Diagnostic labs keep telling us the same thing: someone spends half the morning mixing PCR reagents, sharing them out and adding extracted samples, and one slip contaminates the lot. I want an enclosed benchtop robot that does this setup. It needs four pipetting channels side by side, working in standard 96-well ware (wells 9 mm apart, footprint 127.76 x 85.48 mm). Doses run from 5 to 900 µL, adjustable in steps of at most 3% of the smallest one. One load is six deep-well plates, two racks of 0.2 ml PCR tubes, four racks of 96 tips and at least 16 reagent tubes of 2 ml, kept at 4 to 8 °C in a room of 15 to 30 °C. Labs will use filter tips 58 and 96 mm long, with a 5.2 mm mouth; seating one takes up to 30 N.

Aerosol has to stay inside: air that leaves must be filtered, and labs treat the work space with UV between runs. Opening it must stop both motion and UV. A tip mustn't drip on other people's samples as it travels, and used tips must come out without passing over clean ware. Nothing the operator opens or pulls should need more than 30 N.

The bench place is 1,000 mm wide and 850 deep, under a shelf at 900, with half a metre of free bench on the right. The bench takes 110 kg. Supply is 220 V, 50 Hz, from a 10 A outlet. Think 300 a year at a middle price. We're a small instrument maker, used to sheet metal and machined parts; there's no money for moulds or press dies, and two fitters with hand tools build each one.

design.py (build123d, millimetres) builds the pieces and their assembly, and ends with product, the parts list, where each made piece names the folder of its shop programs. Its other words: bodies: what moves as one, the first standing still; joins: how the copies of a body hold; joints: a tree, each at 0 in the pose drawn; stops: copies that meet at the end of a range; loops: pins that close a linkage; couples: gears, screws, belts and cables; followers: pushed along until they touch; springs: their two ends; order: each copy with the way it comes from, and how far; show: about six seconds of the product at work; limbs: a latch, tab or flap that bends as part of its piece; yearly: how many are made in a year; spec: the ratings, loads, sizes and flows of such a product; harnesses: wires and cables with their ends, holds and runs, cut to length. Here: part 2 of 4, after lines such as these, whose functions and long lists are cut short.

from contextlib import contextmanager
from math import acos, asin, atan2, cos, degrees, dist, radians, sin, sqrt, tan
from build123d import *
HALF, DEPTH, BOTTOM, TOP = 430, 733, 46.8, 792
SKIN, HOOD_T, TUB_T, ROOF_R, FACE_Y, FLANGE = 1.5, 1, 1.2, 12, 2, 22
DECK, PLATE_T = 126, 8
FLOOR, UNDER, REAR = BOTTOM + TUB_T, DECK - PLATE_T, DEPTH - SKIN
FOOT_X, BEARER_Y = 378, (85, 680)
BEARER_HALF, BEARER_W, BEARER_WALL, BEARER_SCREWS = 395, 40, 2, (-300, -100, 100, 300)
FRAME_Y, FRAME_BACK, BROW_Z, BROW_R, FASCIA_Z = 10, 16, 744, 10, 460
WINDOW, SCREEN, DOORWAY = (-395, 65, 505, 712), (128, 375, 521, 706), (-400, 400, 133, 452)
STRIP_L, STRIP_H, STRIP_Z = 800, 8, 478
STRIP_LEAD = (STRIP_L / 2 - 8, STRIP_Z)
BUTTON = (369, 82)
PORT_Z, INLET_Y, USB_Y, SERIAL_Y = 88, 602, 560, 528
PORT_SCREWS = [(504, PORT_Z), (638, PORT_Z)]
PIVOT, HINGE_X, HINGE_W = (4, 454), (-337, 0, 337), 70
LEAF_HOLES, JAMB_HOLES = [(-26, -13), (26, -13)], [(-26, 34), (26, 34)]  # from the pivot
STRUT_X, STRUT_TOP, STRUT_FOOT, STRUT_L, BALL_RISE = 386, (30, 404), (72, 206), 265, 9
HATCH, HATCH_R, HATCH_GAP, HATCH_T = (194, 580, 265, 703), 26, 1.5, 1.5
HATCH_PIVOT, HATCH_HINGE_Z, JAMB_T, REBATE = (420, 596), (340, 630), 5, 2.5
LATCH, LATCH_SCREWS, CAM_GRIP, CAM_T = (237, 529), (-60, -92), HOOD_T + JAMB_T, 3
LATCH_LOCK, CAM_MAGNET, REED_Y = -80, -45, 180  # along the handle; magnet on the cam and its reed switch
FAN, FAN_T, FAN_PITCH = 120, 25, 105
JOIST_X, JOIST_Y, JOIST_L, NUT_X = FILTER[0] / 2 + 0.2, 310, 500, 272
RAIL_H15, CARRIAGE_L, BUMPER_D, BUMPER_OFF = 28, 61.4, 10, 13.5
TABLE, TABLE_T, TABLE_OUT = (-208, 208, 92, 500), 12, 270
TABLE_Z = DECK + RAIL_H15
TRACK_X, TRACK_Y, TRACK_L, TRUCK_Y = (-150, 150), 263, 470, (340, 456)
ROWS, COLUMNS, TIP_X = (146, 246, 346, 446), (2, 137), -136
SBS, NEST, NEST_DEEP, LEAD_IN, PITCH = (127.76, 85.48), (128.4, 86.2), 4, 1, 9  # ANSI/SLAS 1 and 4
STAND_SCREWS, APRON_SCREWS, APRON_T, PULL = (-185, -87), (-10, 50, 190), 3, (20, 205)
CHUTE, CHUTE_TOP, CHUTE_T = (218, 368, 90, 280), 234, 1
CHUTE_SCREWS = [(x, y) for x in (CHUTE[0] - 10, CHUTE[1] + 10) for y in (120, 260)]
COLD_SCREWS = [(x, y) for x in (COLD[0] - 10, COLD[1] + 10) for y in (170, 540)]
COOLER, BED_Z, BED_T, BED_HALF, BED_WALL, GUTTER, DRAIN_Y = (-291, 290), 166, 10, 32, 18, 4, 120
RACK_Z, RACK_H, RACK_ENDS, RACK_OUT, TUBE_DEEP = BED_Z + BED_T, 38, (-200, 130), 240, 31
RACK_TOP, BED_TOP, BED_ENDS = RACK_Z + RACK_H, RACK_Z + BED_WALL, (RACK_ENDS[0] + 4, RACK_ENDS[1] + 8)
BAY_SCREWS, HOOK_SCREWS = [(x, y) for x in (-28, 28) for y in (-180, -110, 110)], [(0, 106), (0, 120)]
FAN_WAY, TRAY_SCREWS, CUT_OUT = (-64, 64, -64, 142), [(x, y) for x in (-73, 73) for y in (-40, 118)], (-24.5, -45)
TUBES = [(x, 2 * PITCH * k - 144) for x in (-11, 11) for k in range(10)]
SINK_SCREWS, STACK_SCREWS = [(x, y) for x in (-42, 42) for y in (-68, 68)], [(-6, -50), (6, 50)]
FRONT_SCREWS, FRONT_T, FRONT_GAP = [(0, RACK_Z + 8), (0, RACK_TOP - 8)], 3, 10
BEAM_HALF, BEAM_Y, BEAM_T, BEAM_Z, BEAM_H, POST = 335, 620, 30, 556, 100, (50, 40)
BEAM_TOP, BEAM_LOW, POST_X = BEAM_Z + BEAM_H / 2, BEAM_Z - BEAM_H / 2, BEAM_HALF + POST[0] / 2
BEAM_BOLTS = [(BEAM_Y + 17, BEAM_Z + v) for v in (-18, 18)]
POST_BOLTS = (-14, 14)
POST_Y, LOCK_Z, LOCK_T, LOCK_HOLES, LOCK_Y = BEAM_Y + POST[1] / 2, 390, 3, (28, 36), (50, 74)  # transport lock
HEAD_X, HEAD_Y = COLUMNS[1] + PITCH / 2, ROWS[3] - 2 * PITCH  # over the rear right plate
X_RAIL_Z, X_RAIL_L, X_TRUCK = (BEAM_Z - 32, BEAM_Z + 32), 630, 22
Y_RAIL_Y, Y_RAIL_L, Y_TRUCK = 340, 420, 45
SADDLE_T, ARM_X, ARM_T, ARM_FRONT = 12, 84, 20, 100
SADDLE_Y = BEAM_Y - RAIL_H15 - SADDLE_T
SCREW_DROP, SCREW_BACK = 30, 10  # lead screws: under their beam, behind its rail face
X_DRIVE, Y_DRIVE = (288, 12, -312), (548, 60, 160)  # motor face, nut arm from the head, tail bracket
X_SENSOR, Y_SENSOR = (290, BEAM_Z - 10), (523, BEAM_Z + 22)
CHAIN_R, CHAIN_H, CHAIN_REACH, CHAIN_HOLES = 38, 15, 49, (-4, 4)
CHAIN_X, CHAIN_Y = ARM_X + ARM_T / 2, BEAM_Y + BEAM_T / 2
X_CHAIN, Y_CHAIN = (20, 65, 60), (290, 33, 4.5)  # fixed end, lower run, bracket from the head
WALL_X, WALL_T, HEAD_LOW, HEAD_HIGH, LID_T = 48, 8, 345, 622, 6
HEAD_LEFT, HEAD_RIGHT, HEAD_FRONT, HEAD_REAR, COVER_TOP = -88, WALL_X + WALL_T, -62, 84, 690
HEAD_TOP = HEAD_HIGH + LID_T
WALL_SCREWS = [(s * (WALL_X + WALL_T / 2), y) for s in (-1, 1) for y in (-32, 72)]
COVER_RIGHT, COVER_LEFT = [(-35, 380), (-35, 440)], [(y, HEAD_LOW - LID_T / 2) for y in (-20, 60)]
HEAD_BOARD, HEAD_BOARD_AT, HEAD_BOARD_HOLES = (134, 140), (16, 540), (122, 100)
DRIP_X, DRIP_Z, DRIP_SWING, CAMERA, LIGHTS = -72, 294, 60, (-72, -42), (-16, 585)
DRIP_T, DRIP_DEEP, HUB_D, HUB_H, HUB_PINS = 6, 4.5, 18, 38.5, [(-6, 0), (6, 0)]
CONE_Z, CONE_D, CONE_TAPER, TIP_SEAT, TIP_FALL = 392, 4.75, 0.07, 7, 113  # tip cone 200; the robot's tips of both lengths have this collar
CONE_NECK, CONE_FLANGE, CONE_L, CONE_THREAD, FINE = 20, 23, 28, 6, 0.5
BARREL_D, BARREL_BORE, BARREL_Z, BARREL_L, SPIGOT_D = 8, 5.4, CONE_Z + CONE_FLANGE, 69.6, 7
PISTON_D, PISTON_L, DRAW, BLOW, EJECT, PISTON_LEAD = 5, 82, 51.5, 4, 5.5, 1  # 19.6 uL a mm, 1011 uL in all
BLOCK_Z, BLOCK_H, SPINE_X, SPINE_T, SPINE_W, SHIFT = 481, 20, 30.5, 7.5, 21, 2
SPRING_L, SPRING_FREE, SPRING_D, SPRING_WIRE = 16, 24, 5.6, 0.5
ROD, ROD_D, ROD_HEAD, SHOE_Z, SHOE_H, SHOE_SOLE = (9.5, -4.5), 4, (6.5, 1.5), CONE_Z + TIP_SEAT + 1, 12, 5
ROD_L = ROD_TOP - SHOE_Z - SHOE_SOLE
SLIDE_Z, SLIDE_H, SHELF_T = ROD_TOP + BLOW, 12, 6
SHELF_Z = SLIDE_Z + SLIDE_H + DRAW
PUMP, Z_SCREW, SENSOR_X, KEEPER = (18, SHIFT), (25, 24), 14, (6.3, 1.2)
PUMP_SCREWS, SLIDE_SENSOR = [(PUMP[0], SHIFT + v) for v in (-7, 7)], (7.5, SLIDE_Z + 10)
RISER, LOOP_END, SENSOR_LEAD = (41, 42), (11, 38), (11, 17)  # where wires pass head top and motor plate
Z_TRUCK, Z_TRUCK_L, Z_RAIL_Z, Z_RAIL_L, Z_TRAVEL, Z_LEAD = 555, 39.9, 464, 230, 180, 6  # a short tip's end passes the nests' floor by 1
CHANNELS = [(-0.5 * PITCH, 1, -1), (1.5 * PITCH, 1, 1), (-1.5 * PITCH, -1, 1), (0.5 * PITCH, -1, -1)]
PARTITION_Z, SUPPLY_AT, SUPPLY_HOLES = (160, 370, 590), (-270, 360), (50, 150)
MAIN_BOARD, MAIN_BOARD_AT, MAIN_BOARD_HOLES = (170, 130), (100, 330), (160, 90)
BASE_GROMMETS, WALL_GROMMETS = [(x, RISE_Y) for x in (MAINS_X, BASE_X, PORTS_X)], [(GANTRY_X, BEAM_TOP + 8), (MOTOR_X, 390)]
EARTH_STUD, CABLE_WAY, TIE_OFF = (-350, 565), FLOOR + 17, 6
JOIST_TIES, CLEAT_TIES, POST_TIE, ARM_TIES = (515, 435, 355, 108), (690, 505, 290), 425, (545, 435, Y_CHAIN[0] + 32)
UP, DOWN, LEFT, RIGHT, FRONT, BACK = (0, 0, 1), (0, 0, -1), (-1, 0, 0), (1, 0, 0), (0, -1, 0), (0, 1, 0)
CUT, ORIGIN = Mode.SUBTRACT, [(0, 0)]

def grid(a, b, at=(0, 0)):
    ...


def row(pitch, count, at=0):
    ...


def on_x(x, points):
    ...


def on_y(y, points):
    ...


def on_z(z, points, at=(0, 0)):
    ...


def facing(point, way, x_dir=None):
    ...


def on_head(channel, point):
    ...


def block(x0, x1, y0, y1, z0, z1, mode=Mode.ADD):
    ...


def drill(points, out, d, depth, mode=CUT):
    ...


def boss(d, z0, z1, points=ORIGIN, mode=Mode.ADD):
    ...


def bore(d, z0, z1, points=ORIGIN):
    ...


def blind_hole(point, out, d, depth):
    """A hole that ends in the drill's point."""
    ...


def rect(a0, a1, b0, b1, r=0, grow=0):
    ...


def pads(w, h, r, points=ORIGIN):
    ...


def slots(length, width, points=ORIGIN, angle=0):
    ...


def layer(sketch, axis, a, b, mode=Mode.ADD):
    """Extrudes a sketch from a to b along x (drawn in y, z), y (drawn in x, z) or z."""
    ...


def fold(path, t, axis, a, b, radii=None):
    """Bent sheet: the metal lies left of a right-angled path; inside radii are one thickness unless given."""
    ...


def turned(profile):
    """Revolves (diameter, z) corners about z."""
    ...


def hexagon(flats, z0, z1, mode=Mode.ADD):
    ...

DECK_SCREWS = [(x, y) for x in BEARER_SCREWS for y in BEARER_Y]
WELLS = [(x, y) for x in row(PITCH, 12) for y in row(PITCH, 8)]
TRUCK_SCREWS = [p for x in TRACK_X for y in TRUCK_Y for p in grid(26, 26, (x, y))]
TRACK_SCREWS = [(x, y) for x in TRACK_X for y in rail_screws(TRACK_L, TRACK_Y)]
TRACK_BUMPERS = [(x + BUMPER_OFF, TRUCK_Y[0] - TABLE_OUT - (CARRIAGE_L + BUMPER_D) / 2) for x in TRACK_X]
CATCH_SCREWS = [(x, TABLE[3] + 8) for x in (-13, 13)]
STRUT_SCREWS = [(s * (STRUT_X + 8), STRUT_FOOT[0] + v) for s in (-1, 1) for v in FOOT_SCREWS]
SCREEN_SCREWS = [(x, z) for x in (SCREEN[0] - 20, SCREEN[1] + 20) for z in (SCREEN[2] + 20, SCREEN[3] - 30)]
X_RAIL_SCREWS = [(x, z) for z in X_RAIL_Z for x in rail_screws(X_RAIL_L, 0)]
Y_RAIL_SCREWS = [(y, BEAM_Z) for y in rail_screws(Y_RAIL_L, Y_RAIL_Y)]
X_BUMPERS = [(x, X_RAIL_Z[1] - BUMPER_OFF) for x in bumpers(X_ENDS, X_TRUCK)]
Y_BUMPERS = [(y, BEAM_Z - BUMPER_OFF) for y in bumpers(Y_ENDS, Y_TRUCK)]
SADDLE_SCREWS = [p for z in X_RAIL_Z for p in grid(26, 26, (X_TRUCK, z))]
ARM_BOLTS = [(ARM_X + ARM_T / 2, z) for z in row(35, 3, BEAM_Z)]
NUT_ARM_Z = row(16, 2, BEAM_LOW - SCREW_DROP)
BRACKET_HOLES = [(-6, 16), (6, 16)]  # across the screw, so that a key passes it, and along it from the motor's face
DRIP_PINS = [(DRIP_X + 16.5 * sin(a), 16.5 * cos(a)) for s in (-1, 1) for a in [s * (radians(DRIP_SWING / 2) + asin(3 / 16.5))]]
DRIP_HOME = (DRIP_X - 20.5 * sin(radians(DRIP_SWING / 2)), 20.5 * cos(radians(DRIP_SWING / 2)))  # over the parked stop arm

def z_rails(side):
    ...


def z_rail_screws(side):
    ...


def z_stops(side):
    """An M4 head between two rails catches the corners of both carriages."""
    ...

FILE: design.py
def make_chain_bracket():
    rise = BEAM_TOP + 2 * CHAIN_R + CHAIN_H + 1 - HEAD_TOP
    with BuildPart() as p:
        fold([(-5.5, 0), (12, 0), (12, rise), (CHAIN_REACH + 12, rise)], SKIN, "y", -20, 20)
        bore(4.5, 0, SKIN, [(0, y) for y in row(20, 2)])
        layer(slots(6, 3, grid(8, 26, (CHAIN_REACH, 0)), 90), "z", rise, rise + SKIN, CUT)
        bore(3.4, rise, rise + SKIN, [(CHAIN_REACH + v, 0) for v in CHAIN_HOLES])
    return p.part


# ---- Head pieces
def head_wall(side):
    block(side * WALL_X, side * HEAD_RIGHT, HEAD_FRONT + 12, HEAD_REAR, HEAD_LOW, HEAD_HIGH)
    drill(on_x(side * WALL_X, z_rail_screws(side)), (-side, 0, 0), 3, WALL_T)
    drill(on_x(side * WALL_X, z_stops(side)), (-side, 0, 0), 4, WALL_T)
    drill(on_z(HEAD_HIGH, WALL_SCREWS), UP, 3, 10)
    drill(on_z(HEAD_LOW, WALL_SCREWS), DOWN, 3, 10)


def make_right_wall():
    with BuildPart() as p:
        head_wall(1)
        drill(on_x(WALL_X, grid(26, 26, (Y_TRUCK, BEAM_Z)) + [(Y_DRIVE[1] + 4, z) for z in NUT_ARM_Z]), LEFT, 4.5, WALL_T)
        drill(on_x(WALL_X, COVER_RIGHT), LEFT, 3, WALL_T)
        drill([(WALL_X, y, LOCK_Z) for y in LOCK_Y], LEFT, 4, WALL_T)
    return p.part


def make_left_wall():
    with BuildPart() as p:
        head_wall(-1)
        drill(on_x(-WALL_X, grid(*HEAD_BOARD_HOLES, HEAD_BOARD_AT)), RIGHT, 3, WALL_T)
    return p.part


def make_head_top():
    with BuildPart() as p:
        block(-HEAD_RIGHT, HEAD_RIGHT, HEAD_FRONT + 0.5, HEAD_REAR, 0, LID_T)
        fillet(p.edges().filter_by(Axis.Z).group_by(Axis.Y)[0], 12)
        for channel in CHANNELS:  # NEMA 11 seat and cable hole
            bore(22.1, 0, LID_T, [on_head(channel, Z_SCREW)])
            bore(2.9, 0, LID_T, grid(23, 23, on_head(channel, Z_SCREW)))
            bore(6, 0, LID_T, [on_head(channel, RISER)])
            bore(5, 0, LID_T, [on_head(channel, PUMP)])  # M5 x 0.5, for the sensor that sees the piston's motor
        bore(3.4, 0, LID_T, WALL_SCREWS)
        bore(4, 0, LID_T, [(CHAIN_X - CHAIN_REACH, y) for y in row(20, 2, Y_CHAIN[2])])
    return p.part


def make_head_floor():
    with BuildPart() as p:
        block(HEAD_LEFT, HEAD_RIGHT, HEAD_FRONT + 0.5, HEAD_REAR, 0, LID_T)
        fillet(p.edges().filter_by(Axis.Z).group_by(Axis.Y)[0], 12)
        layer(pads(92, 102, 6), "z", 0, LID_T, CUT)
        bore(3.4, 0, LID_T, WALL_SCREWS)
        bore(15.1, 0, LID_T, [(DRIP_X, 0)])  # NEMA 8 seat
        bore(2.4, 0, LID_T, grid(16, 16, (DRIP_X, 0)))
        bore(2.98, 0, LID_T, DRIP_PINS)
        bore(5, 0, LID_T, [DRIP_HOME])
        bore(3.4, 0, LID_T, [(CAMERA[0], y) for y in row(18, 2, CAMERA[1])])
        bore(8, 0, LID_T, [CAMERA])
        drill([(HEAD_LEFT, y, LID_T / 2) for y, _ in COVER_LEFT], LEFT, 3, 8)
    return p.part


def make_head_cover():
    left, right, front = HEAD_LEFT - SKIN, HEAD_RIGHT + SKIN, HEAD_FRONT - SKIN
    with BuildPart() as p:
        fold([(left, HEAD_REAR), (left, front), (right, front), (right, -20)], SKIN, "z", HEAD_LOW - 10, COVER_TOP, [12, 12])
        drill(on_x(right, COVER_RIGHT), RIGHT, 3.4, SKIN)
        drill(on_x(left, COVER_LEFT), LEFT, 3.4, SKIN)
        drill([(LIGHTS[0], front, LIGHTS[1] + 80)], FRONT, 14, SKIN)
    return p.part


def make_drip_hub():
    with BuildPart() as p:
        boss(HUB_D, 0, HUB_H)
        chamfer(p.edges().filter_by(GeomType.CIRCLE), 0.3)
        drill([(0, 0, HUB_H)], UP, 4.05, 12)
        blind_hole((0, 0, 0), DOWN, 6.1, 3)
        for pin in HUB_PINS:
            blind_hole((*pin, 0), DOWN, 2.98, 7)
        drill([(HUB_D / 2, 0, HUB_H - 3)], RIGHT, 3, HUB_D / 2)
    return p.part


def make_drip_plate():  # a dish of 5.5 ml; it hangs on two pins by a magnet, and is pulled off for cleaning
    with BuildPart() as p:
        with BuildSketch() as outline:
            add(slots(HUB_D - DRIP_X, HUB_D, [(-DRIP_X / 2, 0)]))
            add(pads(28, 54, 8, [(-DRIP_X, 0)]))
            fillet([v for v in outline.vertices() if v.X > HUB_D and abs(v.Y) < HUB_D / 2 + 1], 5)
        extrude(amount=DRIP_T)
        layer(pads(25, 51, 6.5, [(-DRIP_X, 0)]), "z", DRIP_T - DRIP_DEEP, DRIP_T, CUT)
        drill([(0, 0, DRIP_T)], UP, 6.1, 3)
        drill([Vector(*pin, DRIP_T).rotate(Axis.Z, 90 - DRIP_SWING / 2) for pin in HUB_PINS], UP, 3.2, DRIP_T)
    return p.part


# ---- Channel pieces
def make_spine():
    low = BLOCK_Z - BLOCK_H / 2
    with BuildPart() as p:
        block(0, SPINE_T, -SPINE_W / 2, SPINE_W / 2, low, SHELF_Z)
        block(0, 3, -4.05, 4.05, low, SHELF_Z, CUT)  # its flanks keep the slide from turning, its floor from tilting
        drill(on_x(0, grid(15, 16, (0, Z_TRUCK)) + [(y, BLOCK_Z) for y in row(15, 2)]), LEFT, 3.4, SPINE_T)
        drill([(0, 0, SLIDE_Z - BLOW - EJECT - 2.75)], LEFT, 3, SPINE_T)
        drill([(0, s * SLIDE_SENSOR[0], SLIDE_SENSOR[1]) for s in (-1, 1)], LEFT, 2.5, SPINE_T)
        drill([(SPINE_T / 2, y, SHELF_Z) for y in row(14, 2)], UP, 3, 8)
    return p.part


def make_cylinder_block():
    h = BLOCK_H / 2
    with BuildPart() as p:
        with BuildSketch() as outline:
            add(rect(5, SPINE_X, SHIFT - SPINE_W / 2, SHIFT + SPINE_W / 2))
            add(slots(20 + PITCH - 0.4, PITCH - 0.4, [(10, 0)]))
            fillet([v for v in outline.vertices() if abs(v.X - 5) < 0.01 and abs(v.Y) < 5], 3.5)
        extrude(amount=h, both=True)
        bore(SPIGOT_D + 0.03, -h, h)
        bore(ROD_D + 0.1, -h, h, [ROD])
        for s in (-1, 1):
            drill([(*KEEPER, s * h)], (0, 0, s), 3, 6.5)
        drill([(SPINE_X, 0, 0)], RIGHT, 2.5, SPINE_X - 2.5)  # pressure port, plugged at the back
        drill([(SPINE_X, y, 0) for y in (0, *row(15, 2, SHIFT))], RIGHT, 3, 7)
        drill([(SENSOR_X, SHIFT + SPINE_W / 2, 0)], BACK, 2.5, SHIFT + SPINE_W / 2)
        drill([(SENSOR_X, SHIFT + SPINE_W / 2, 0)], BACK, 5, 8)
    return p.part


def make_motor_plate():
    h = SHELF_T / 2
    with BuildPart() as p:
        with BuildSketch() as outline:
            back, low = SPINE_X + SPINE_T, SHIFT - SPINE_W / 2
            Polygon((6, low), (back, low), (back, 33), (17, 43), (6, 43), align=None)
            fillet(outline.vertices(), 2)
        extrude(amount=h, both=True)
        bore(6, -h, h, [LOOP_END, SENSOR_LEAD])
        bore(15.1, -h, h, [PUMP])  # NEMA 8 seat
        bore(2.4, -h, h, grid(16, 16, PUMP))
        bore(10.2, -h, h, [Z_SCREW])
        bore(3, -h, h, [(x, Z_SCREW[1]) for x in row(18, 2, Z_SCREW[0])])
        bore(3.4, -h, h, [(SPINE_X + SPINE_T / 2, y) for y in row(14, 2, SHIFT)])
    return p.part


def make_piston_slide():
    h, tail = SLIDE_H / 2, SPINE_X + 2.95
    with BuildPart() as p:
        with BuildSketch() as outline:
            Polygon((-3.8, -3.8), (4, -3.8), (7, SHIFT - 10), (23, SHIFT - 10), (23, SHIFT - 4), (tail, SHIFT - 4), (tail, SHIFT + 4),
                    (23, SHIFT + 4), (23, SHIFT + 10), (14.5, SHIFT + 10), (10, 3.8), (-3.8, 3.8), align=None)
            fillet([v for v in outline.vertices() if 0 < v.X < tail - 1], 2)
            fillet(outline.vertices().group_by(Axis.X)[0], 3)
        extrude(amount=h, both=True)
        bore(3.2, -h, h)
        bore(8.1, -h, h, [PUMP])
        bore(2.5, -h, h, PUMP_SCREWS)
    return p.part


def make_barrel():  # its shoulder sets the cone's height and the width of the O-ring's groove
    shoulder = BLOCK_Z - BLOCK_H / 2 - BARREL_Z
    with BuildPart() as p:
        turned([(BARREL_BORE, 0), (BARREL_D, 0), (BARREL_D, shoulder), (SPIGOT_D, shoulder), (SPIGOT_D, BARREL_L), (BARREL_BORE, BARREL_L)])
        bore(CONE_THREAD, 0, 7)
        drill([(BARREL_D / 2, 0, BLOCK_Z - BARREL_Z)], RIGHT, 2.5, 3)
    return p.part


NECK_D = CONE_D + 12 * CONE_TAPER  # guides the shoe clear of the sealing taper
CONE = [(3.4, 0), (CONE_D + 1.1 * CONE_TAPER, 1.1), (NECK_D, 12), (NECK_D, CONE_NECK), (BARREL_D, CONE_NECK), (BARREL_D, CONE_FLANGE),
        (5.3, CONE_FLANGE), (5.3, CONE_FLANGE + 1), (CONE_THREAD, CONE_FLANGE + 1), (CONE_THREAD, CONE_L - 0.3), (CONE_THREAD - 0.6, CONE_L)]
BUSH = [(SPIGOT_D - 0.3, 0), (SPIGOT_D + 0.08, 0.6), (SPIGOT_D + 0.08, 5), (8.6, 5), (8.6, 6), (SPIGOT_D, 6), (SPIGOT_D, 12)]


def make_tip_cone():
    with BuildPart() as p:
        turned([(2, 0), *CONE, (2, CONE_L)])
        block(-BARREL_D, BARREL_D, -3.5, 3.5, 0, CONE_L, Mode.INTERSECT)  # spanner flats
    return p.part


def make_guide_bush():
    with BuildPart() as p:
        turned([(PISTON_D + 0.1, 0), *BUSH, (PISTON_D + 0.1, BUSH[-1][1])])
    return p.part


def make_piston():
    with BuildPart() as p:
        turned([(0, 0), (PISTON_D - 0.8, 0), (PISTON_D, 1.2), (PISTON_D, PISTON_L), (0, PISTON_L)])
        drill([(0, 0, PISTON_L)], UP, 3, 9)
    return p.part


def make_ejector_rod():
    with BuildPart() as p:
        boss(ROD_D, 0, ROD_L)
        boss(ROD_HEAD[0], ROD_L - ROD_HEAD[1], ROD_L)
        bore(2, 0, 7)
    return p.part


def make_ejector_shoe():  # the rod bears on the floor of its socket
    reach = dist((0, 0), ROD)
    with BuildPart() as p:
        with BuildSketch() as outline:  # its waist passes the next channel by 0.9
            with Locations((0, 0), (reach, 0)):
                Circle(3.8)
            add(rect(0, reach, -2.6, 2.6))
            fillet([v for v in outline.vertices() if 0 < v.X < reach], 3.2)
        extrude(amount=SHOE_H)
        bore(5.7, 0, SHOE_H)
        for d, low, high in ((4.2, 0, 2.2), (2.4, 0, SHOE_H), (ROD_D + 0.05, SHOE_SOLE, SHOE_H)):
            bore(d, low, high, [(reach, 0)])
    return p.part


def make_ejector_spring():
    return make_ring(SPRING_D, SPRING_D - 2 * SPRING_WIRE, SPRING_L)


def make_board(size, holes):
    with BuildPart() as p:
        layer(pads(*size, 2), "z", 0, 1.6)
        bore(3.2, 0, 1.6, grid(*holes))
    return p.part


def make_main_board():
    return make_board(MAIN_BOARD, MAIN_BOARD_HOLES)


def make_head_board():
    return make_board(HEAD_BOARD, HEAD_BOARD_HOLES)


# ---- Bought parts
def make_ring(outer, inner, length):
    with BuildPart() as p:
        boss(outer, 0, length)
        if inner:
            bore(inner, 0, length)
    return p.part


def make_screw(name):
    kind, _, size = name.split()
    d, length = map(float, size[1:].split("x"))
    with BuildPart() as p:
        boss(d, -length, 0)
        if kind == "Cap":
            top = d
            boss({2: 3.8, 2.5: 4.5, 3: 5.5, 4: 7, 5: 8.5, 6: 10, 8: 13}[d], 0, top)
        elif kind in ("Button", "Pane"):
            top = 0.55 * d
            turned([(0, 0), (1.9 * d, 0), (1.72 * d, 0.22 * d), (0.8 * d, top), (0, top)])
        else:
            top = 0
            turned([(0, 0), (0, -0.62 * d), (d, -0.62 * d), (2.24 * d, 0)])
        hexagon(0.62 * d, top - 0.4 * d, top, CUT)
    return p.part


def make_set_screw(length):
    with BuildPart() as p:
        boss(3, -length, 0)
        hexagon(1.5, -2, 0, CUT)
    return p.part


def make_o_ring():
    with BuildPart() as p:
        Torus((PISTON_D + 1.2) / 2, 0.6)
    return p.part


def make_nut(d, flats, height):
    with BuildPart() as p:
        hexagon(flats, 0, height)
        bore(d, 0, height)
    return p.part


def make_flanged(flange, high, shank, long, hole=0):
    """A flange above z = 0 on a shank below it: inserts, bushes, studs and bumpers."""
    with BuildPart() as p:
        turned([(hole, -long), (shank, -long), (shank, 0), (flange, 0), (flange, high), (hole, high)])
    return p.part


def make_grommet(hole, inner, panel):
    """A rubber sleeve between a flange and a barb."""
    with BuildPart() as p:
        turned([(inner, -panel - 1.5), (hole, -panel - 1.5), (hole + 1, -panel), (hole + 0.3, -panel), (hole + 0.3, 0), (1.25 * hole, 0),
                (1.25 * hole, 1.5), (inner, 1.5)])
    return p.part


def make_foot():
    with BuildPart() as p:
        turned([(0, 0), (48, 0), (50, 3), (50, 8), (40, 15), (22, 21), (10, 21), (10, 77), (0, 77)])
        hexagon(13, 21, 27)
    return p.part


def rail_bar(length, w, h, play=0):
    with BuildSketch() as section:
        add(rect(-w / 2, w / 2, 0, h, grow=play))
        with Locations((-w / 2 - play, 0.62 * h), (w / 2 + play, 0.62 * h)):
            Rectangle(w / 5, h / 4 - 2 * play, mode=CUT)  # ball tracks
    layer(section.sketch, "x", -length / 2, length / 2, CUT if play else Mode.ADD)


def make_rail(length, w=15, h=15, pitch=60, hole=4.5, head=7.5, sink=5.3):
    with BuildPart() as p:
        rail_bar(length, w, h)
        holes = [(x, 0) for x in row(pitch, int((length - 12) // pitch) + 1)]
        bore(hole, 0, h, holes)
        bore(head, h - sink, h, holes)
    return p.part


def make_carriage():
    with BuildPart() as p:
        block(-19.7, 19.7, -17, 17, 4.3, RAIL_H15)
        block(-CARRIAGE_L / 2, CARRIAGE_L / 2, -16.5, 16.5, 4.3, RAIL_H15 - 1.2)
        rail_bar(CARRIAGE_L, 15, 15, 0.04)
        drill(on_z(RAIL_H15, grid(26, 26)), UP, 4, 5)
    return p.part


def make_z_carriage():
    with BuildPart() as p:
        block(-Z_TRUCK_L / 2, Z_TRUCK_L / 2, -10, 10, 2, 10)
        rail_bar(Z_TRUCK_L, 9, 6.5, 0.03)
        drill(on_z(10, grid(16, 15)), UP, 3, 3)
    return p.part


# side, hole pitch, thread and its depth, pilot and its height
NEMA = {8: (20, 16, 2, 2.5, 15, 1.5), 11: (28, 23, 2.5, 2.5, 22, 2), 17: (42.3, 31, 3, 4.5, 22, 2)}


def make_motor(size, length, shaft):
    side, pitch, thread, deep, pilot, high = NEMA[size]
    with BuildPart() as p:
        Box(side, side, length, align=(Align.CENTER, Align.CENTER, Align.MAX))
        chamfer(p.edges().filter_by(Axis.Z), (side - pitch) * 0.4)
        boss(pilot, 0, high)
        bore(shaft + 0.1, -12, 2)
        bore(shaft + 4.1, -12.05, -5.95)  # the rotor's bearing takes the thrust
        bore(thread, -deep, 0, grid(pitch, pitch))
    return p.part


def make_shaft(d, length):
    with BuildPart() as p:
        boss(d, -6, length)
        boss(d + 4, -12, -6)
    return p.part


def make_drive_nut():
    with BuildPart() as p:
        add(make_flanged(22, 3.5, 10.2, 11.5, 8))
        bore(3.5, 0, 3.5, [(-8, 0), (8, 0)])
    return p.part


def make_z_nut():
    with BuildPart() as p:
        layer(slots(25, 12), "z", -5, 0)
        boss(10, 0, 8)
        bore(6, -5, 8)
        bore(3.4, -5, 0, [(-9, 0), (9, 0)])
    return p.part


def make_dosing_nut():
    with BuildPart() as p:
        layer(slots(20, 9, angle=90), "z", -3, 0)
        boss(8, -9, 10)  # the sprung half lies under the flange
        bore(4, -9, 10)
        bore(2.9, -3, 0, [(0, y - SHIFT) for _, y in PUMP_SCREWS])
    return p.part


def upper_run(chain, head):
    return head + chain[2] - 20 - chain[0] + chain[1]


def make_chain(lower, upper):
    """The fixed end lies at x = 0, the bend at x = lower."""
    mid = CHAIN_R + CHAIN_H / 2
    with BuildPart() as p:
        for high, wide, mode in ((CHAIN_H, 24, Mode.ADD), (10, 15, CUT)):
            with BuildSketch(mode=Mode.PRIVATE) as band:
                with Locations((lower, mid)):
                    Circle(CHAIN_R + high / 2)
                    Circle(CHAIN_R - high / 2, mode=CUT)
                    Rectangle(200, 200, align=(Align.MAX, Align.CENTER), mode=CUT)
                for start, z in ((-20, mid - CHAIN_R), (lower - upper - 30, mid + CHAIN_R)):
                    add(rect(start, lower, z - high / 2, z + high / 2))
            layer(band.sketch, "y", -wide / 2, wide / 2, mode)
        for length, z in ((lower, 0), (upper, 2 * CHAIN_R)):  # windows between the links' cross bars
            layer(pads(10, 14, 1, [(lower - 10 - 20 * k, 0) for k in range(int(length // 20))]), "z", z, z + CHAIN_H, CUT)
        block(-20, 0, -7.5, 7.5, 2.5, CHAIN_H, CUT)
        bore(3.5, 0, 2.5, [(-10, y) for y in CHAIN_HOLES])
        bore(3.5, 2 * mid - 2.5, 2 * mid, [(lower - upper - 20, y) for y in CHAIN_HOLES])
    return p.part


def make_home_sensor():
    with BuildPart() as p:
        block(-15, 15, -4, 4, 0, 10)
        bore(3.2, 0, 10)
        bore(6, 5, 10)
    return p.part


def make_barrel_sensor():
    with BuildPart() as p:
        boss(5, -7.5, 17.5)
        hexagon(8, 0, 2.5)  # its lock nut
    return p.part


def make_slide_sensor():
    with BuildPart() as p:
        block(-13, 7, -3, 3, 0, 6)
        bore(2.7, 0, 6)
        bore(4.8, 3.4, 6)
    return p.part


def make_cut_out():
    with BuildPart() as p:
        block(-23.5, 3.5, -4, 4, 0, 1)
        block(-23.5, -4, -4, 4, 1, 4)
        bore(3.2, 0, 1)
    return p.part


def make_hinge_jamb_leaf():
    back = FRAME_BACK - PIVOT[0]
    with BuildPart() as p:
        block(-HINGE_W / 2, HINGE_W / 2, back, back + 5, -1, 42)
        block(-8, 8, 0, back, -1, 3.8)
        drill([(8, 0, 0)], RIGHT, 7.6, 16, Mode.ADD)
        drill([(17, 0, 0)], RIGHT, 4, 34, Mode.ADD)
        drill(on_y(back, JAMB_HOLES), FRONT, 4.5, 5)
    return p.part


def make_hinge_door_leaf():
    with BuildPart() as p:
        block(-HINGE_W / 2, HINGE_W / 2, 4, 9, -20, -3)
        for x in (-8.1, 17):
            block(x - 8.9, x, 0, 9, -3.8, -1.5)
            drill([(x, 0, 0)], RIGHT, 7.6, 8.9, Mode.ADD)
        drill([(17, 0, 0)], RIGHT, 4.1, 34)
        drill(on_y(4, LEAF_HOLES), FRONT, 4, 5)
    return p.part


def make_ball_stud():
    with BuildPart() as p:
        Sphere(4)
        boss(4.3, -BALL_RISE, 0)
        hexagon(10, -BALL_RISE, 3 - BALL_RISE)
        boss(6, -BALL_RISE - 10, -BALL_RISE)
    return p.part


def ball_socket():
    boss(13, -2.4, 5.6)
    drill([(16, 0, 0)], RIGHT, 8, 11, Mode.ADD)
    Sphere(4.05, mode=CUT)


def make_strut_tube():
    with BuildPart() as p:
        drill([(146, 0, 0)], RIGHT, 15, 130, Mode.ADD)
        drill([(146, 0, 0)], RIGHT, 6.1, 14)
        drill([(132, 0, 0)], RIGHT, 12.1, 110)
        ball_socket()
    return p.part


def make_strut_rod():
    with BuildPart() as p:
        drill([(16, 0, 0)], LEFT, 6, STRUT_L - 148, Mode.ADD)
        drill([(STRUT_L - 132, 0, 0)], LEFT, 12, 6, Mode.ADD)
        ball_socket()
    return p.part


def make_hatch_pin_leaf():
    wall = HALF - HOOD_T - HATCH_PIVOT[0]
    with BuildPart() as p:
        block(wall - 2, wall, -7.5, 24, -14, 8)
        block(-4, wall, -4, 4, -14, -10)
        block(1.5, wall, -7.5, -4.5, -14, 8)  # stops the open hatch
        boss(4, -10, 8)
    return p.part


def make_hatch_gooseneck():
    skin = HALF - HATCH_T - HATCH_PIVOT[0]
    with BuildPart() as p:
        with BuildSketch():
            Circle(33)
            Circle(30, mode=CUT)
            add(rect(-40, skin, -40, 1.5), mode=Mode.INTERSECT)
            add(rect(-31, 0, -1.5, 1.5))
            add(rect(skin - 2, skin, -55, -29))
            Circle(4)
            Circle(2.05, mode=CUT)
        extrude(amount=10, both=True)
    return p.part


def make_latch_housing():
    with BuildPart() as p:
        layer(slots(122, 28, [(0, -47)], 90), "z", 0, 5)
        fillet(p.edges().group_by(Axis.Z)[-1], 2)
        boss(16, 0.1 - CAM_GRIP, 0)
        bore(10.1, -CAM_GRIP, 5)
        bore(3, 0, 4.5, [(0, v) for v in LATCH_SCREWS])
    return p.part


def make_latch_handle():
    with BuildPart() as p:
        layer(slots(100, 18, [(0, -41)], 90), "z", 5.1, 11)
        fillet(p.edges().group_by(Axis.Z)[-1], 1.5)
        boss(10, -CAM_GRIP, 5.1)
        block(-3.5, 3.5, -3.5, 3.5, 0.1 - CAM_GRIP - CAM_T, -CAM_GRIP)
        bore(4, -CAM_GRIP - CAM_T, 4)
        bore(14, 8, 11, [(0, LATCH_LOCK)])
    return p.part


def make_latch_cam():
    with BuildPart() as p:
        block(HATCH[0] - LATCH[0] - 7, 9, -10, 10, -CAM_GRIP - CAM_T, -CAM_GRIP)
        face = p.faces().sort_by(Axis.Z)[-1]
        chamfer(face.edges().sort_by(Axis.X)[:3], 5, 1.8, reference=face)  # ramps draw the hatch on its gasket
        block(-3.55, 3.55, -3.55, 3.55, -CAM_GRIP - CAM_T, 0, CUT)
    return p.part


def make_button_body():
    with BuildPart() as p:
        turned([(0, -30), (20, -30), (20, -16), (22, -16), (22, 0), (25, 0), (25, 1.4), (23.4, 2.2), (15.2, 2.2), (15.2, -3.3), (0, -3.3)])
    return p.part


def make_socket(w, h, deep, mouth, pins=()):
    """A snap-in panel socket for a cut-out of w x h in tub and port plate."""
    with BuildPart() as p:
        layer(pads(w + 4, h + 3.5, 2), "z", 0, 3)
        layer(pads(w - 0.4, h - 0.4, 1.5), "z", -deep, 0)
        for s in (-1, 1):
            with BuildSketch(Plane.YZ):
                Polygon(*[(s * (h / 2 + u), v - SKIN - TUB_T) for u, v in ((-0.5, -0.05), (-0.5, -7), (0.6, -0.05))][::s], align=None)
            extrude(amount=4, both=True)
        layer(rect(*mouth, 2), "z", 6 - deep, 3, CUT)
        for x, y in pins:
            block(x - 2, x + 2, y - 1, y + 1, 6 - deep, 0)
        if pins:  # fuse drawer and rocker
            block(-4, 3, -11, 11, 3, 3.6)
            block(8, 20, -9, 9, 3, 6)
    return p.part


def make_supply():
    with BuildPart() as p:
        block(-57.5, 57.5, -107.5, 90.5, 0, 30)
        block(-55, 32, 90.5, 107.5, 0, 25)  # terminal block under its cover
        bore(4, 0, 5, grid(*SUPPLY_HOLES))
    return p.part


def make_fan():
    with BuildPart() as p:
        for z in (0, FAN_T - 4):
            layer(pads(FAN, FAN, 6), "z", z, z + 4)
        boss(FAN - 1, 0, FAN_T)
        boss(9, 0, FAN_T, grid(FAN_PITCH, FAN_PITCH))
        bore(FAN - 4, 0, FAN_T)
        with BuildSketch(Plane.XY.offset(FAN_T - 2)):  # finger guard
            for r in (50, 41, 32):
                Circle(r)
                Circle(r - 2, mode=CUT)
            Rectangle(FAN - 2, 3)
            Rectangle(3, FAN - 2)
        extrude(amount=2)
        boss(44, 2, FAN_T)
        with PolarLocations(38, 7), Locations((0, 0, 11)):
            Box(35, 22, 1.2, rotation=(40, 0, 0))
        bore(4.3, 0, FAN_T, grid(FAN_PITCH, FAN_PITCH))
    return p.part


def make_brick(a, b, h):
    with BuildPart() as p:
        block(-a / 2, a / 2, -b / 2, b / 2, 0, h)
    return p.part


def make_light_bar(length, width, thick):
    with BuildPart() as p:
        layer(slots(length, width), "z", 0, thick)
    return p.part


def make_led_strip():
    with BuildPart() as p:
        add(make_light_bar(STRIP_L, STRIP_H, FRAME_Y - FACE_Y))
        boss(7, FRAME_Y - FRAME_BACK - 5, 0, [(STRIP_LEAD[0], 0)])  # moulded cable outlet
    return p.part


def make_tie_mount():
    with BuildPart() as p:
        block(-9.5, 9.5, -9.5, 9.5, 0, 1.5)
        block(-4, 4, -4, 4, 1.5, 4.5)
        block(-4, 4, -2, 2, 1.5, 3.2, CUT)
        block(-2, 2, -4, 4, 1.5, 3.2, CUT)
    return p.part


def make_uv_lamp():
    with BuildPart() as p:
        block(-NUT_X - 8, NUT_X + 8, -13, 13, 0, SKIN)
        block(-232, 232, -13, 13, SKIN, 20)
        for s in (-1, 1):
            block(s * 218, s * 232, -10, 10, 20, 42)
        drill([(218, 0, 32)], RIGHT, 16, 436, Mode.ADD)  # T5 tube
        bore(4.5, 0, SKIN, [(-NUT_X, 0), (NUT_X, 0)])
    return p.part


def make_panel_computer():
    with BuildPart() as p:
        layer(rect(*SCREEN, 3), "z", 0, FRAME_BACK - FACE_Y)
        layer(rect(*SCREEN, 3, 12), "z", -30, 0)
        layer(rect(SCREEN[0] - 26, SCREEN[1] + 26, *SCREEN[2:], 3), "z", -3, 0)
        bore(4.5, -3, 0, SCREEN_SCREWS)
    return p.part


def make_camera():
    with BuildPart() as p:
        block(-12, 12, -12, 12, -20, 0)
        boss(14, -26, -20)
        bore(11, -2, 0)  # its tags lie sunk
        bore(3, -6, 0, [(0, y) for y in row(18, 2)])
    return p.part


def make_tip(length, shank):
    mouth = CONE_D + TIP_SEAT * CONE_TAPER - 0.04
    with BuildPart() as p:
        turned([(mouth, 0), (mouth - 10 * CONE_TAPER, -10), (4.6, -shank), (0.5, -length), (1.1, -length),
                (5.4, -shank), (5.6, -9), (7, -9), (7, 0)])
    return p.part


def make_deep_well_plate():
    with BuildPart() as p:
        layer(pads(*SBS, 3), "z", 0, 2.41)
        layer(pads(124, 82, 2), "z", 2.41, 44)
        bore(8, 3, 44, WELLS)
    return p.part


def make_pcr_strip():
    with BuildPart() as p:
        tubes = [(0, y) for y in row(PITCH, 8)]
        block(-1.5, 1.5, -32, 32, 20, 21)
        with Locations(*on_z(5.5, tubes)):
            Cone(1.35, 3, 11)
        boss(6, 11, 21, tubes)
        with Locations(*on_z(5.75, tubes)):
            Cone(1.1, 2.7, 10.5, mode=CUT)
        bore(5.4, 11, 21, tubes)
    return p.part


def make_reagent_tube():
    with BuildPart() as p:
        turned([(0, 0), (5, 0), (10.8, 5), (10.8, 38.8), (13, 38.8), (13, 40), (9, 40), (9, 5.5), (4, 1), (0, 1)])
    return p.part


def make_waste_bin():  # its rear rim stands 27 clear of the tip inlet, for a hand from the hatch
    with BuildPart() as p:
        extrude(pads(134, 204, 10), 100, taper=-2)
        extrude(Pos(Z=1) * pads(132, 202, 9), 99, taper=-2, mode=CUT)
    return p.part


# ---- Assembly: every copy is placed once, in the order in which it is fitted
PLACES, BODIES, JOINS, ORDER = {}, {"frame": []}, [], []
BENCH = [(ORDER, "frame", Location())]  # the steps, body and datum of what is being built


def copy(piece, place=Location(), body=None):
    _, own, datum = BENCH[-1]
    PLACES.setdefault(piece, []).append(datum * place)
    name = f"{piece}-{len(PLACES[piece])}"
    BODIES.setdefault(body or own, []).append(name)
    return name


def step(names, way=UP, travel=60, **more):
    way = [round(v, 3) for v in (Rot(*BENCH[-1][2].orientation) * Pos(way)).position]
    BENCH[-1][0].append({"put": names, **(more or {"from": way, "travel": travel})})
    return names

def put(piece, places=Location(), way=UP, travel=60, body=None, **joins):
    """Fits copies of a piece; glue="Hood-1" and the like join each to that copy."""
    names = [copy(piece, place, body) for place in (places if isinstance(places, list) else [places])]
    JOINS.extend([name, other, kind] for name in names for kind, other in joins.items())
    return step(names, way, travel)[0]


def fit(piece, points, way, travel=25, body=None, **joins):
    """Fits screws, nuts and other round parts along their own axis; on gantry, head, struts and latch, with thread locker."""
    return put(piece, [facing(p, way) for p in points], way, travel, body, **joins)


@contextmanager
def bench(body=None, datum=Location(), group=None, way=UP, travel=100, **more):
    """Works on a body from a datum; a group is built aside and then fitted whole."""
    steps, own, base = BENCH[-1]
    BENCH.append(([] if group else steps, body or own, base * datum))
    yield
    built = BENCH.pop()[0]
    if group:
        steps.append({"group": group, "steps": built})
        step(["@" + group], way, travel, **more)


def upright(y):
    return Plane.XZ.offset(-y).location


def sideways(x):
    return Plane.YZ.offset(x).location


def build_base():
    feet = [(s * FOOT_X, y) for s in (-1, 1) for y in BEARER_Y]
    put("Tub")
    put("Inlet roof", Pos(TUB_T - HALF, INLET_Y, PORT_Z), weld="Tub-1")
    fit("Clinch nut", on_z(FLOOR, TRAY_SCREWS, COOLER), UP, press="Tub-1")
    put("Earth stud", Pos(*EARTH_STUD, BOTTOM), DOWN, 25, press="Tub-1")
    fit("Clinch nut M3", on_x(TUB_T - HALF, PORT_SCREWS), RIGHT, press="Tub-1")
    put("Bearer", [Pos(0, y, FLOOR) for y in BEARER_Y], travel=90, weld="Tub-1")  # stitch welds; then all is coated, threads capped
    for s in (-1, 1):
        fit("Grommet", [(x, BEARER_Y[1] + s * BEARER_W / 2, CABLE_WAY) for x, _ in BASE_GROMMETS], (0, s, 0), 12, press="Bearer-2")
    for k, foot in enumerate(feet):
        fit("Rivet nut", [(*foot, BOTTOM)], DOWN, crimp=f"Bearer-{k % 2 + 1}")
    fit("Nut M10", on_z(BOTTOM - 1.5, feet), DOWN)
    put("Foot", [Pos(*foot) for foot in feet], DOWN)
    for piece, z in (("Earth lock washer", 0), ("Nut M4", 0.5), ("Nut M4", 6.1)):  # the earth rings lie between the nuts
        fit(piece, [(*EARTH_STUD, FLOOR + z)], UP)
    with bench(None, Pos(*COOLER, BOTTOM), "fan tray", DOWN, 35):
        put("Fan tray")
        put("Drain pan", Pos(Y=DRAIN_Y), glue="Fan tray-1")
        put("Fan", facing((0, 0, FAN_T), DOWN))
        fit("Cap screw M4x30", on_z(-SKIN, grid(FAN_PITCH, FAN_PITCH)), DOWN, 40)
        fit("Nut M4", on_z(FAN_T, grid(FAN_PITCH, FAN_PITCH)), UP)
    fit("Button screw M4x8", on_z(BOTTOM - SKIN, TRAY_SCREWS, COOLER), DOWN)
    button = facing((BUTTON[0], FACE_Y, BUTTON[1]), FRONT)
    step([copy("Power button", button), copy("Power button cap", button * Pos(Z=-0.3), "button")], FRONT)
    fit("Power button nut", on_y(FACE_Y + TUB_T, [BUTTON]), BACK, 35)
    put("Port plate", sideways(-HALF - SKIN), LEFT)
    fit("Button screw M3x6", on_x(-HALF - SKIN, PORT_SCREWS), LEFT)
    for piece, y in (("Mains inlet", INLET_Y), ("USB socket", USB_Y), ("Serial socket", SERIAL_Y)):
        put(piece, facing((-HALF - SKIN, y, PORT_Z), LEFT, FRONT), LEFT, snap="Tub-1")
    with bench(group="base plate"):
        put("Base plate")
        put("Post", [Pos(X=s * POST_X) for s in (-1, 1)])
        fit("Cap screw M8x25", [(s * POST_X + u, POST_Y, UNDER) for s in (-1, 1) for u in POST_BOLTS], DOWN, 30)
        put("Heat sink", Pos(*COOLER, UNDER), DOWN)
        fit("Cap screw M4x16", on_z(DECK, SINK_SCREWS, COOLER), UP)
        fit("Deck grommet", on_z(DECK, BASE_GROMMETS), UP, press="Base plate-1")
    fit("Cap screw M5x10", on_z(UNDER - BEARER_WALL, DECK_SCREWS), DOWN, 90)


def build_cooler():
    magnet = (0, RACK_ENDS[1], RACK_Z + 9)
    with bench(datum=Pos(*COOLER)):
        put("Peltier module", [Pos(0, y, UNDER) for y in (-22, 22)], glue="Heat sink-1")  # thermal adhesive; the bed's screws clamp them
        put("Thermal cut-out", Pos(*CUT_OUT, UNDER))
        fit("Button screw M3x6", [(*CUT_OUT, UNDER + 1)], UP)
        put("Cold riser")
        put("Thermistor", facing((-20, 0, DECK + 10), RIGHT), LEFT, 20, glue="Cold riser-1")
        under = "Base plate-1"
        for z in (DECK, DECK + 20):
            under = put("Floor foam", Pos(Z=z), glue=under)
        put("Cold bed")
        fit("Sealing washer", on_z(RACK_Z - 5.3, STACK_SCREWS), UP)
        fit("Cap screw M4x60", on_z(RACK_Z - 4.5, STACK_SCREWS), UP, 70)
        put("Drain tube", Pos(0, DRAIN_Y, BOTTOM + 19.5), travel=150, glue="Cold bed-1")
        fit("Magnet", [magnet], BACK, glue="Cold bed-1")
        for z in row(20, 3, BED_Z + 20):
            under = put("Wall foam", Pos(Z=z), glue=under)
        put("Cold lid")
        fit("Cap screw M3x25", on_z(BED_TOP + 18, BAY_SCREWS), UP, 60)
        with bench("reagents", group="reagent drawer", way=FRONT, travel=340):
            put("Reagent holder")
            put("Magnet", facing(magnet, FRONT), BACK, glue="Reagent holder-1")
            put("Drawer hook", Pos(Z=RACK_TOP))
            fit("Cap screw M3x16", on_z(RACK_TOP + 10, HOOK_SCREWS), UP)
            put("Reagent tube", [Pos(p) for p in on_z(RACK_TOP - TUBE_DEEP, TUBES[10:12])])
    put("Cold cover", travel=130)
    fit("Button screw M4x8", on_z(DECK + SKIN, COLD_SCREWS), UP)
    with bench("reagents", Pos(*COOLER)):
        fit("Front spacer", on_y(RACK_ENDS[0] + FRONT_GAP, FRONT_SCREWS), FRONT)  # they keep the front from sweating
        put("Reagent front", way=FRONT)
        fit("Button screw M4x20", on_y(RACK_ENDS[0] - FRONT_T, FRONT_SCREWS), FRONT)


def build_deck():
    middle = TABLE_Z + TABLE_T / 2
    put("Platform rail", [facing((x, TRACK_Y, DECK), UP, BACK) for x in TRACK_X])
    fit("Cap screw M4x16", on_z(DECK + 9.7, TRACK_SCREWS), UP)
    for y in TRUCK_Y[::-1]:
        put("Carriage", [facing((x, y, DECK), UP, BACK) for x in TRACK_X], FRONT, y + 20, "platform")
    fit("Bumper", on_z(DECK, TRACK_BUMPERS), UP)
    put("Pull recess", upright(FACE_Y + TUB_T), glue="Tub-1")
    put("Catch block", Pos(0, TABLE[3], DECK))
    fit("Cap screw M4x50", on_z(DECK + 43, CATCH_SCREWS), UP, 55)
    put("Magnet", facing((0, TABLE[3], middle), BACK), FRONT, glue="Catch block-1")
    put("Tip inlet", travel=120)
    fit("Button screw M4x8", on_z(DECK + CHUTE_T, CHUTE_SCREWS), UP)
    put("Strut foot", [Pos(s * (STRUT_X - BALL_RISE), STRUT_FOOT[0], DECK) * Rot(Z=90 - 90 * s) for s in (-1, 1)])
    fit("Button screw M4x10", on_z(DECK + 3, STRUT_SCREWS), UP)
    with bench("platform"):
        with bench(group="platform plate"):
            put("Platform")
            put("Magnet", facing((0, TABLE[3], middle), FRONT), BACK, glue="Platform-1")
        fit("Cap screw M4x8", on_z(TABLE_Z + 3.5, TRUCK_SCREWS), UP)
        put("Tip stand", Pos(X=TIP_X))
        with bench(group="apron", way=FRONT):
            put("Apron", upright(TABLE[2]))
            put("Platform pull", Pos(PULL[0], TABLE[2] - APRON_T, PULL[1]), FRONT)
            fit("Button screw M3x8", [(x, TABLE[2], PULL[1]) for x in row(36, 2, PULL[0])], BACK)
        fit("Button screw M4x8", [(x, TABLE[2] - SKIN, middle) for x in STAND_SCREWS], FRONT)
        fit("Button screw M4x10", [(x, TABLE[2] - APRON_T, middle) for x in APRON_SCREWS], FRONT)
        fit("Button screw M4x8", [(x, TABLE[3] + SKIN, middle) for x in STAND_SCREWS], BACK)


def build_drive(axis, drive, head, datum, carrier):
    """Motor, lead screw, nut and tail bearing; the datum's z runs along the screw from the motor's face."""
    nut, tail = drive[0] - head - drive[1], drive[0] - drive[2]
    foot = on_y(SCREW_DROP - 3, BRACKET_HOLES)
    with bench(datum=datum):
        with bench(group=f"{axis} drive", way=FRONT):  # it goes on from below, and is trued to the rail before its foot is tightened
            put("Motor bracket")
            step([copy(f"{axis} motor"), copy(f"{axis} screw", body=f"{axis.lower()} screw")], DOWN, tail + 20)
            fit("Button screw M3x6", on_z(3, grid(31, 31)), UP)
            put("Nut arm", Pos(Z=nut - 8) * Rot(Z=180 * (axis == "X")), UP, tail, carrier)
            put("Drive nut", Pos(Z=nut), UP, tail, carrier)
            fit("Cap screw M3x10", [(x, 0, nut + 3.5) for x in (-8, 8)], UP, body=carrier)
        fit("Button screw M4x10", foot, FRONT, 12)
        with bench(datum=Pos(Z=tail)):
            with bench(group=f"{axis} tail", travel=30):
                bracket = put("Tail bracket")
                fit("Tail bush", [(0, 0, -3)], DOWN, press=bracket)
            fit("Button screw M4x10", foot, FRONT)


def build_gantry():
    screw_z = BEAM_LOW - SCREW_DROP
    with bench(group="beam", travel=200):
        put("X beam")
        put("X rail", [facing((0, BEAM_Y, z), FRONT, RIGHT) for z in X_RAIL_Z], FRONT)
        fit("Cap screw M4x16", on_y(BEAM_Y - 9.7, X_RAIL_SCREWS), FRONT)
        put("Carriage", [facing((HEAD_X + X_TRUCK, BEAM_Y, z), FRONT, RIGHT) for z in X_RAIL_Z], RIGHT, 220, "arm")
        fit("Bumper", on_y(BEAM_Y, X_BUMPERS), FRONT)
        put("Home sensor", facing((X_SENSOR[0], BEAM_Y, X_SENSOR[1]), FRONT, RIGHT), FRONT)
        fit("Cap screw M3x10", on_y(BEAM_Y - 5, [X_SENSOR]), FRONT)
        build_drive("X", X_DRIVE, HEAD_X, facing((X_DRIVE[0], BEAM_Y + SCREW_BACK, screw_z), LEFT, FRONT), "arm")
    for s in (-1, 1):
        fit("Cap screw M8x70", on_x(s * (BEAM_HALF + POST[0]), BEAM_BOLTS), (s, 0, 0), 90)
    put("Tie mount", facing((BEAM_HALF, CHAIN_Y, POST_TIE), LEFT, UP), LEFT, glue="Post-2")
    put("Tie mount", Pos(X_CHAIN[0] + 32, CHAIN_Y, BEAM_TOP), glue="X beam-1")
    with bench("arm", Pos(X=HEAD_X)):
        with bench(group="arm", way=FRONT):
            put("Y arm")
            put("Y rail", facing((ARM_X, Y_RAIL_Y, BEAM_Z), LEFT, BACK), LEFT)
            fit("Cap screw M4x16", on_x(ARM_X - 9.7, Y_RAIL_SCREWS), LEFT)
            put("Carriage", facing((ARM_X, HEAD_Y + Y_TRUCK, BEAM_Z), LEFT, BACK), BACK, 150, "head")
            fit("Bumper", on_x(ARM_X, Y_BUMPERS), LEFT)
            put("Home sensor", facing((ARM_X, *Y_SENSOR), LEFT, BACK), LEFT)
            fit("Cap screw M3x10", on_x(ARM_X - 5, [Y_SENSOR]), LEFT)
            build_drive("Y", Y_DRIVE, HEAD_Y, facing((ARM_X + SCREW_BACK, Y_DRIVE[0], screw_z), FRONT, RIGHT), "head")
            put("Saddle", upright(SADDLE_Y + SADDLE_T), BACK)
            fit("Cap screw M6x25", on_y(SADDLE_Y + SADDLE_T, ARM_BOLTS), BACK, 30)
        fit("Cap screw M4x16", on_y(SADDLE_Y, SADDLE_SCREWS), FRONT)
        fit("Cap screw M4x20", [(X_DRIVE[1] + 4, SADDLE_Y, z) for z in NUT_ARM_Z], FRONT)
        put("Tie mount", [Pos(CHAIN_X, y, BEAM_TOP) for y in ARM_TIES], glue="Y arm-1")
        put("Y chain", facing((CHAIN_X, Y_CHAIN[0], BEAM_TOP), UP, FRONT))
        fit("Button screw M3x8", [(CHAIN_X + v, Y_CHAIN[0] + 10, BEAM_TOP + 2.5) for v in CHAIN_HOLES], UP)
    put("X chain", facing((X_CHAIN[0], CHAIN_Y, BEAM_TOP), UP, LEFT))
    fit("Button screw M3x8", [(X_CHAIN[0] + 10, CHAIN_Y + v, BEAM_TOP + 2.5) for v in CHAIN_HOLES], UP)
    with bench("arm", Pos(HEAD_X + X_CHAIN[2], SADDLE_Y + SADDLE_T / 2, HEAD_TOP) * Rot(Z=90)):
        build_chain_bracket()


def build_chain_bracket():
    put("Chain bracket")
    fit("Button screw M4x8", [(0, y, SKIN) for y in row(20, 2)], UP)


def build_channel(n, hand):
    def handed(z, points):
        return [(x, hand * y, z) for x, y in points]

    over, top = Rot(X=90 - 90 * hand), BLOCK_Z + BLOCK_H / 2
    rod, shelf, home = (ROD[0], hand * ROD[1]), SHELF_Z + SHELF_T, (hand * (SHIFT + SLIDE_SENSOR[0]), SLIDE_SENSOR[1])
    with bench(group=f"pipettor {n}", way=LEFT):
        body = put("Cylinder block", Pos(Z=BLOCK_Z) * over)
        put("Barrel", Pos(Z=BARREL_Z), DOWN, glue=body)  # retaining compound, which also seals; a pin in the port lines it up as it cures
        put("Tip cone", Pos(Z=CONE_Z), DOWN)
        put("Piston O-ring", Pos(Z=BARREL_Z + BARREL_L + 0.6))
        put("Guide bush", Pos(Z=top - 5), press=body)
        fit("Button screw M3x5", handed(top + 1, [KEEPER]), UP)  # its head keeps the bush down
        fit("Port plug", [(SPINE_X, 0, BLOCK_Z)], RIGHT)  # cone, plug and sensor go in with thread sealant
        fit("Pressure sensor", handed(BLOCK_Z, [(SENSOR_X, SHIFT + SPINE_W / 2)]), (0, hand, 0))
        put("Ejector spring", Pos(*rod, top), body=f"ejector {n}")
        put("Ejector rod", Pos(*rod, SHOE_Z + SHOE_SOLE), UP, 120, f"ejector {n}")
        put("Ejector shoe", Pos(Z=SHOE_Z) * Rot(Z=degrees(atan2(rod[1], rod[0]))), DOWN, body=f"ejector {n}")
        fit("Cap screw M2x8", [(*rod, SHOE_Z + 2.2)], DOWN, body=f"ejector {n}")
        put("Spine", Pos(SPINE_X, hand * SHIFT), RIGHT)
        fit("Cap screw M3x12", handed(BLOCK_Z, [(SPINE_X + SPINE_T, y) for y in row(15, 2, SHIFT)]), RIGHT)
        fit("Cap screw M3x5", handed(SLIDE_Z - BLOW - EJECT - 2.75, [(SPINE_X + 3, SHIFT)]), LEFT, 10)
        put("Slide sensor", facing((SPINE_X, *home), LEFT, UP), LEFT, 10)  # the slide's tail covers it from zero down
        fit("Cap screw M2.5x8", [(SPINE_X - 3.4, *home)], LEFT)
        with bench(f"piston {n}", group=f"plunger {n}"):
            put("Piston", Pos(Z=SLIDE_Z - PISTON_L))
            put("Piston slide", Pos(Z=SLIDE_Z + SLIDE_H / 2) * over)
            fit("Cap screw M3x16", [(0, 0, SLIDE_Z + SLIDE_H)], UP)
            put("Dosing nut", Pos(*handed(SLIDE_Z, [PUMP])), DOWN)
            fit("Cap screw M2.5x8", handed(SLIDE_Z - 3, PUMP_SCREWS), DOWN)
        with bench(group=f"piston drive {n}"):
            plate = put("Motor plate", Pos(Z=SHELF_Z + SHELF_T / 2) * over)
            fit("Cable grip", handed(shelf, [LOOP_END]), UP, press=plate)
            fit("Small grommet", handed(shelf, [SENSOR_LEAD]), UP, press=plate)
            seat = facing(*handed(shelf, [PUMP]), DOWN)
            step([copy("Piston motor", seat), copy("Piston screw", seat, f"piston {n} screw")], UP, 100)  # screw, slide and O-ring are greased
            fit("Cap screw M2x8", handed(SHELF_Z, grid(16, 16, PUMP)[1:3]), DOWN)
            put("Z nut", Pos(*handed(SHELF_Z, [Z_SCREW])), DOWN)
            fit("Cap screw M3x10", handed(SHELF_Z - 5, [(x, Z_SCREW[1]) for x in row(18, 2, Z_SCREW[0])]), DOWN)
        fit("Cap screw M3x10", handed(shelf, [(SPINE_X + SPINE_T / 2, y) for y in row(14, 2, SHIFT)]), UP)
    fit("Cap screw M3x10", on_x(SPINE_X, grid(15, 16, (hand * SHIFT, Z_TRUCK))), LEFT, 12)


def channels_on(side):
    return [(n, y, hand) for n, (y, own, hand) in enumerate(CHANNELS, 1) if own == side]


def build_wall(side, wall):
    inward = (-side, 0, 0)
    put(wall)
    put("Z rail", [facing((side * WALL_X, y, Z_RAIL_Z), inward, UP) for y in z_rails(side)], inward)
    fit("Cap screw M3x10", on_x(side * (WALL_X - 3), z_rail_screws(side)), inward)
    for (n, _, _), y in zip(channels_on(side), z_rails(side)):
        put("Z carriage", facing((side * WALL_X, y, Z_TRUCK), inward, UP), body=f"channel {n}")
    fit("Cap screw M4x6", on_x(side * WALL_X, z_stops(side)), inward)


def build_channels(side):
    for n, y, hand in channels_on(side):
        with bench(f"channel {n}", Pos(Y=y) * Rot(Z=90 - 90 * side)):
            build_channel(n, hand)
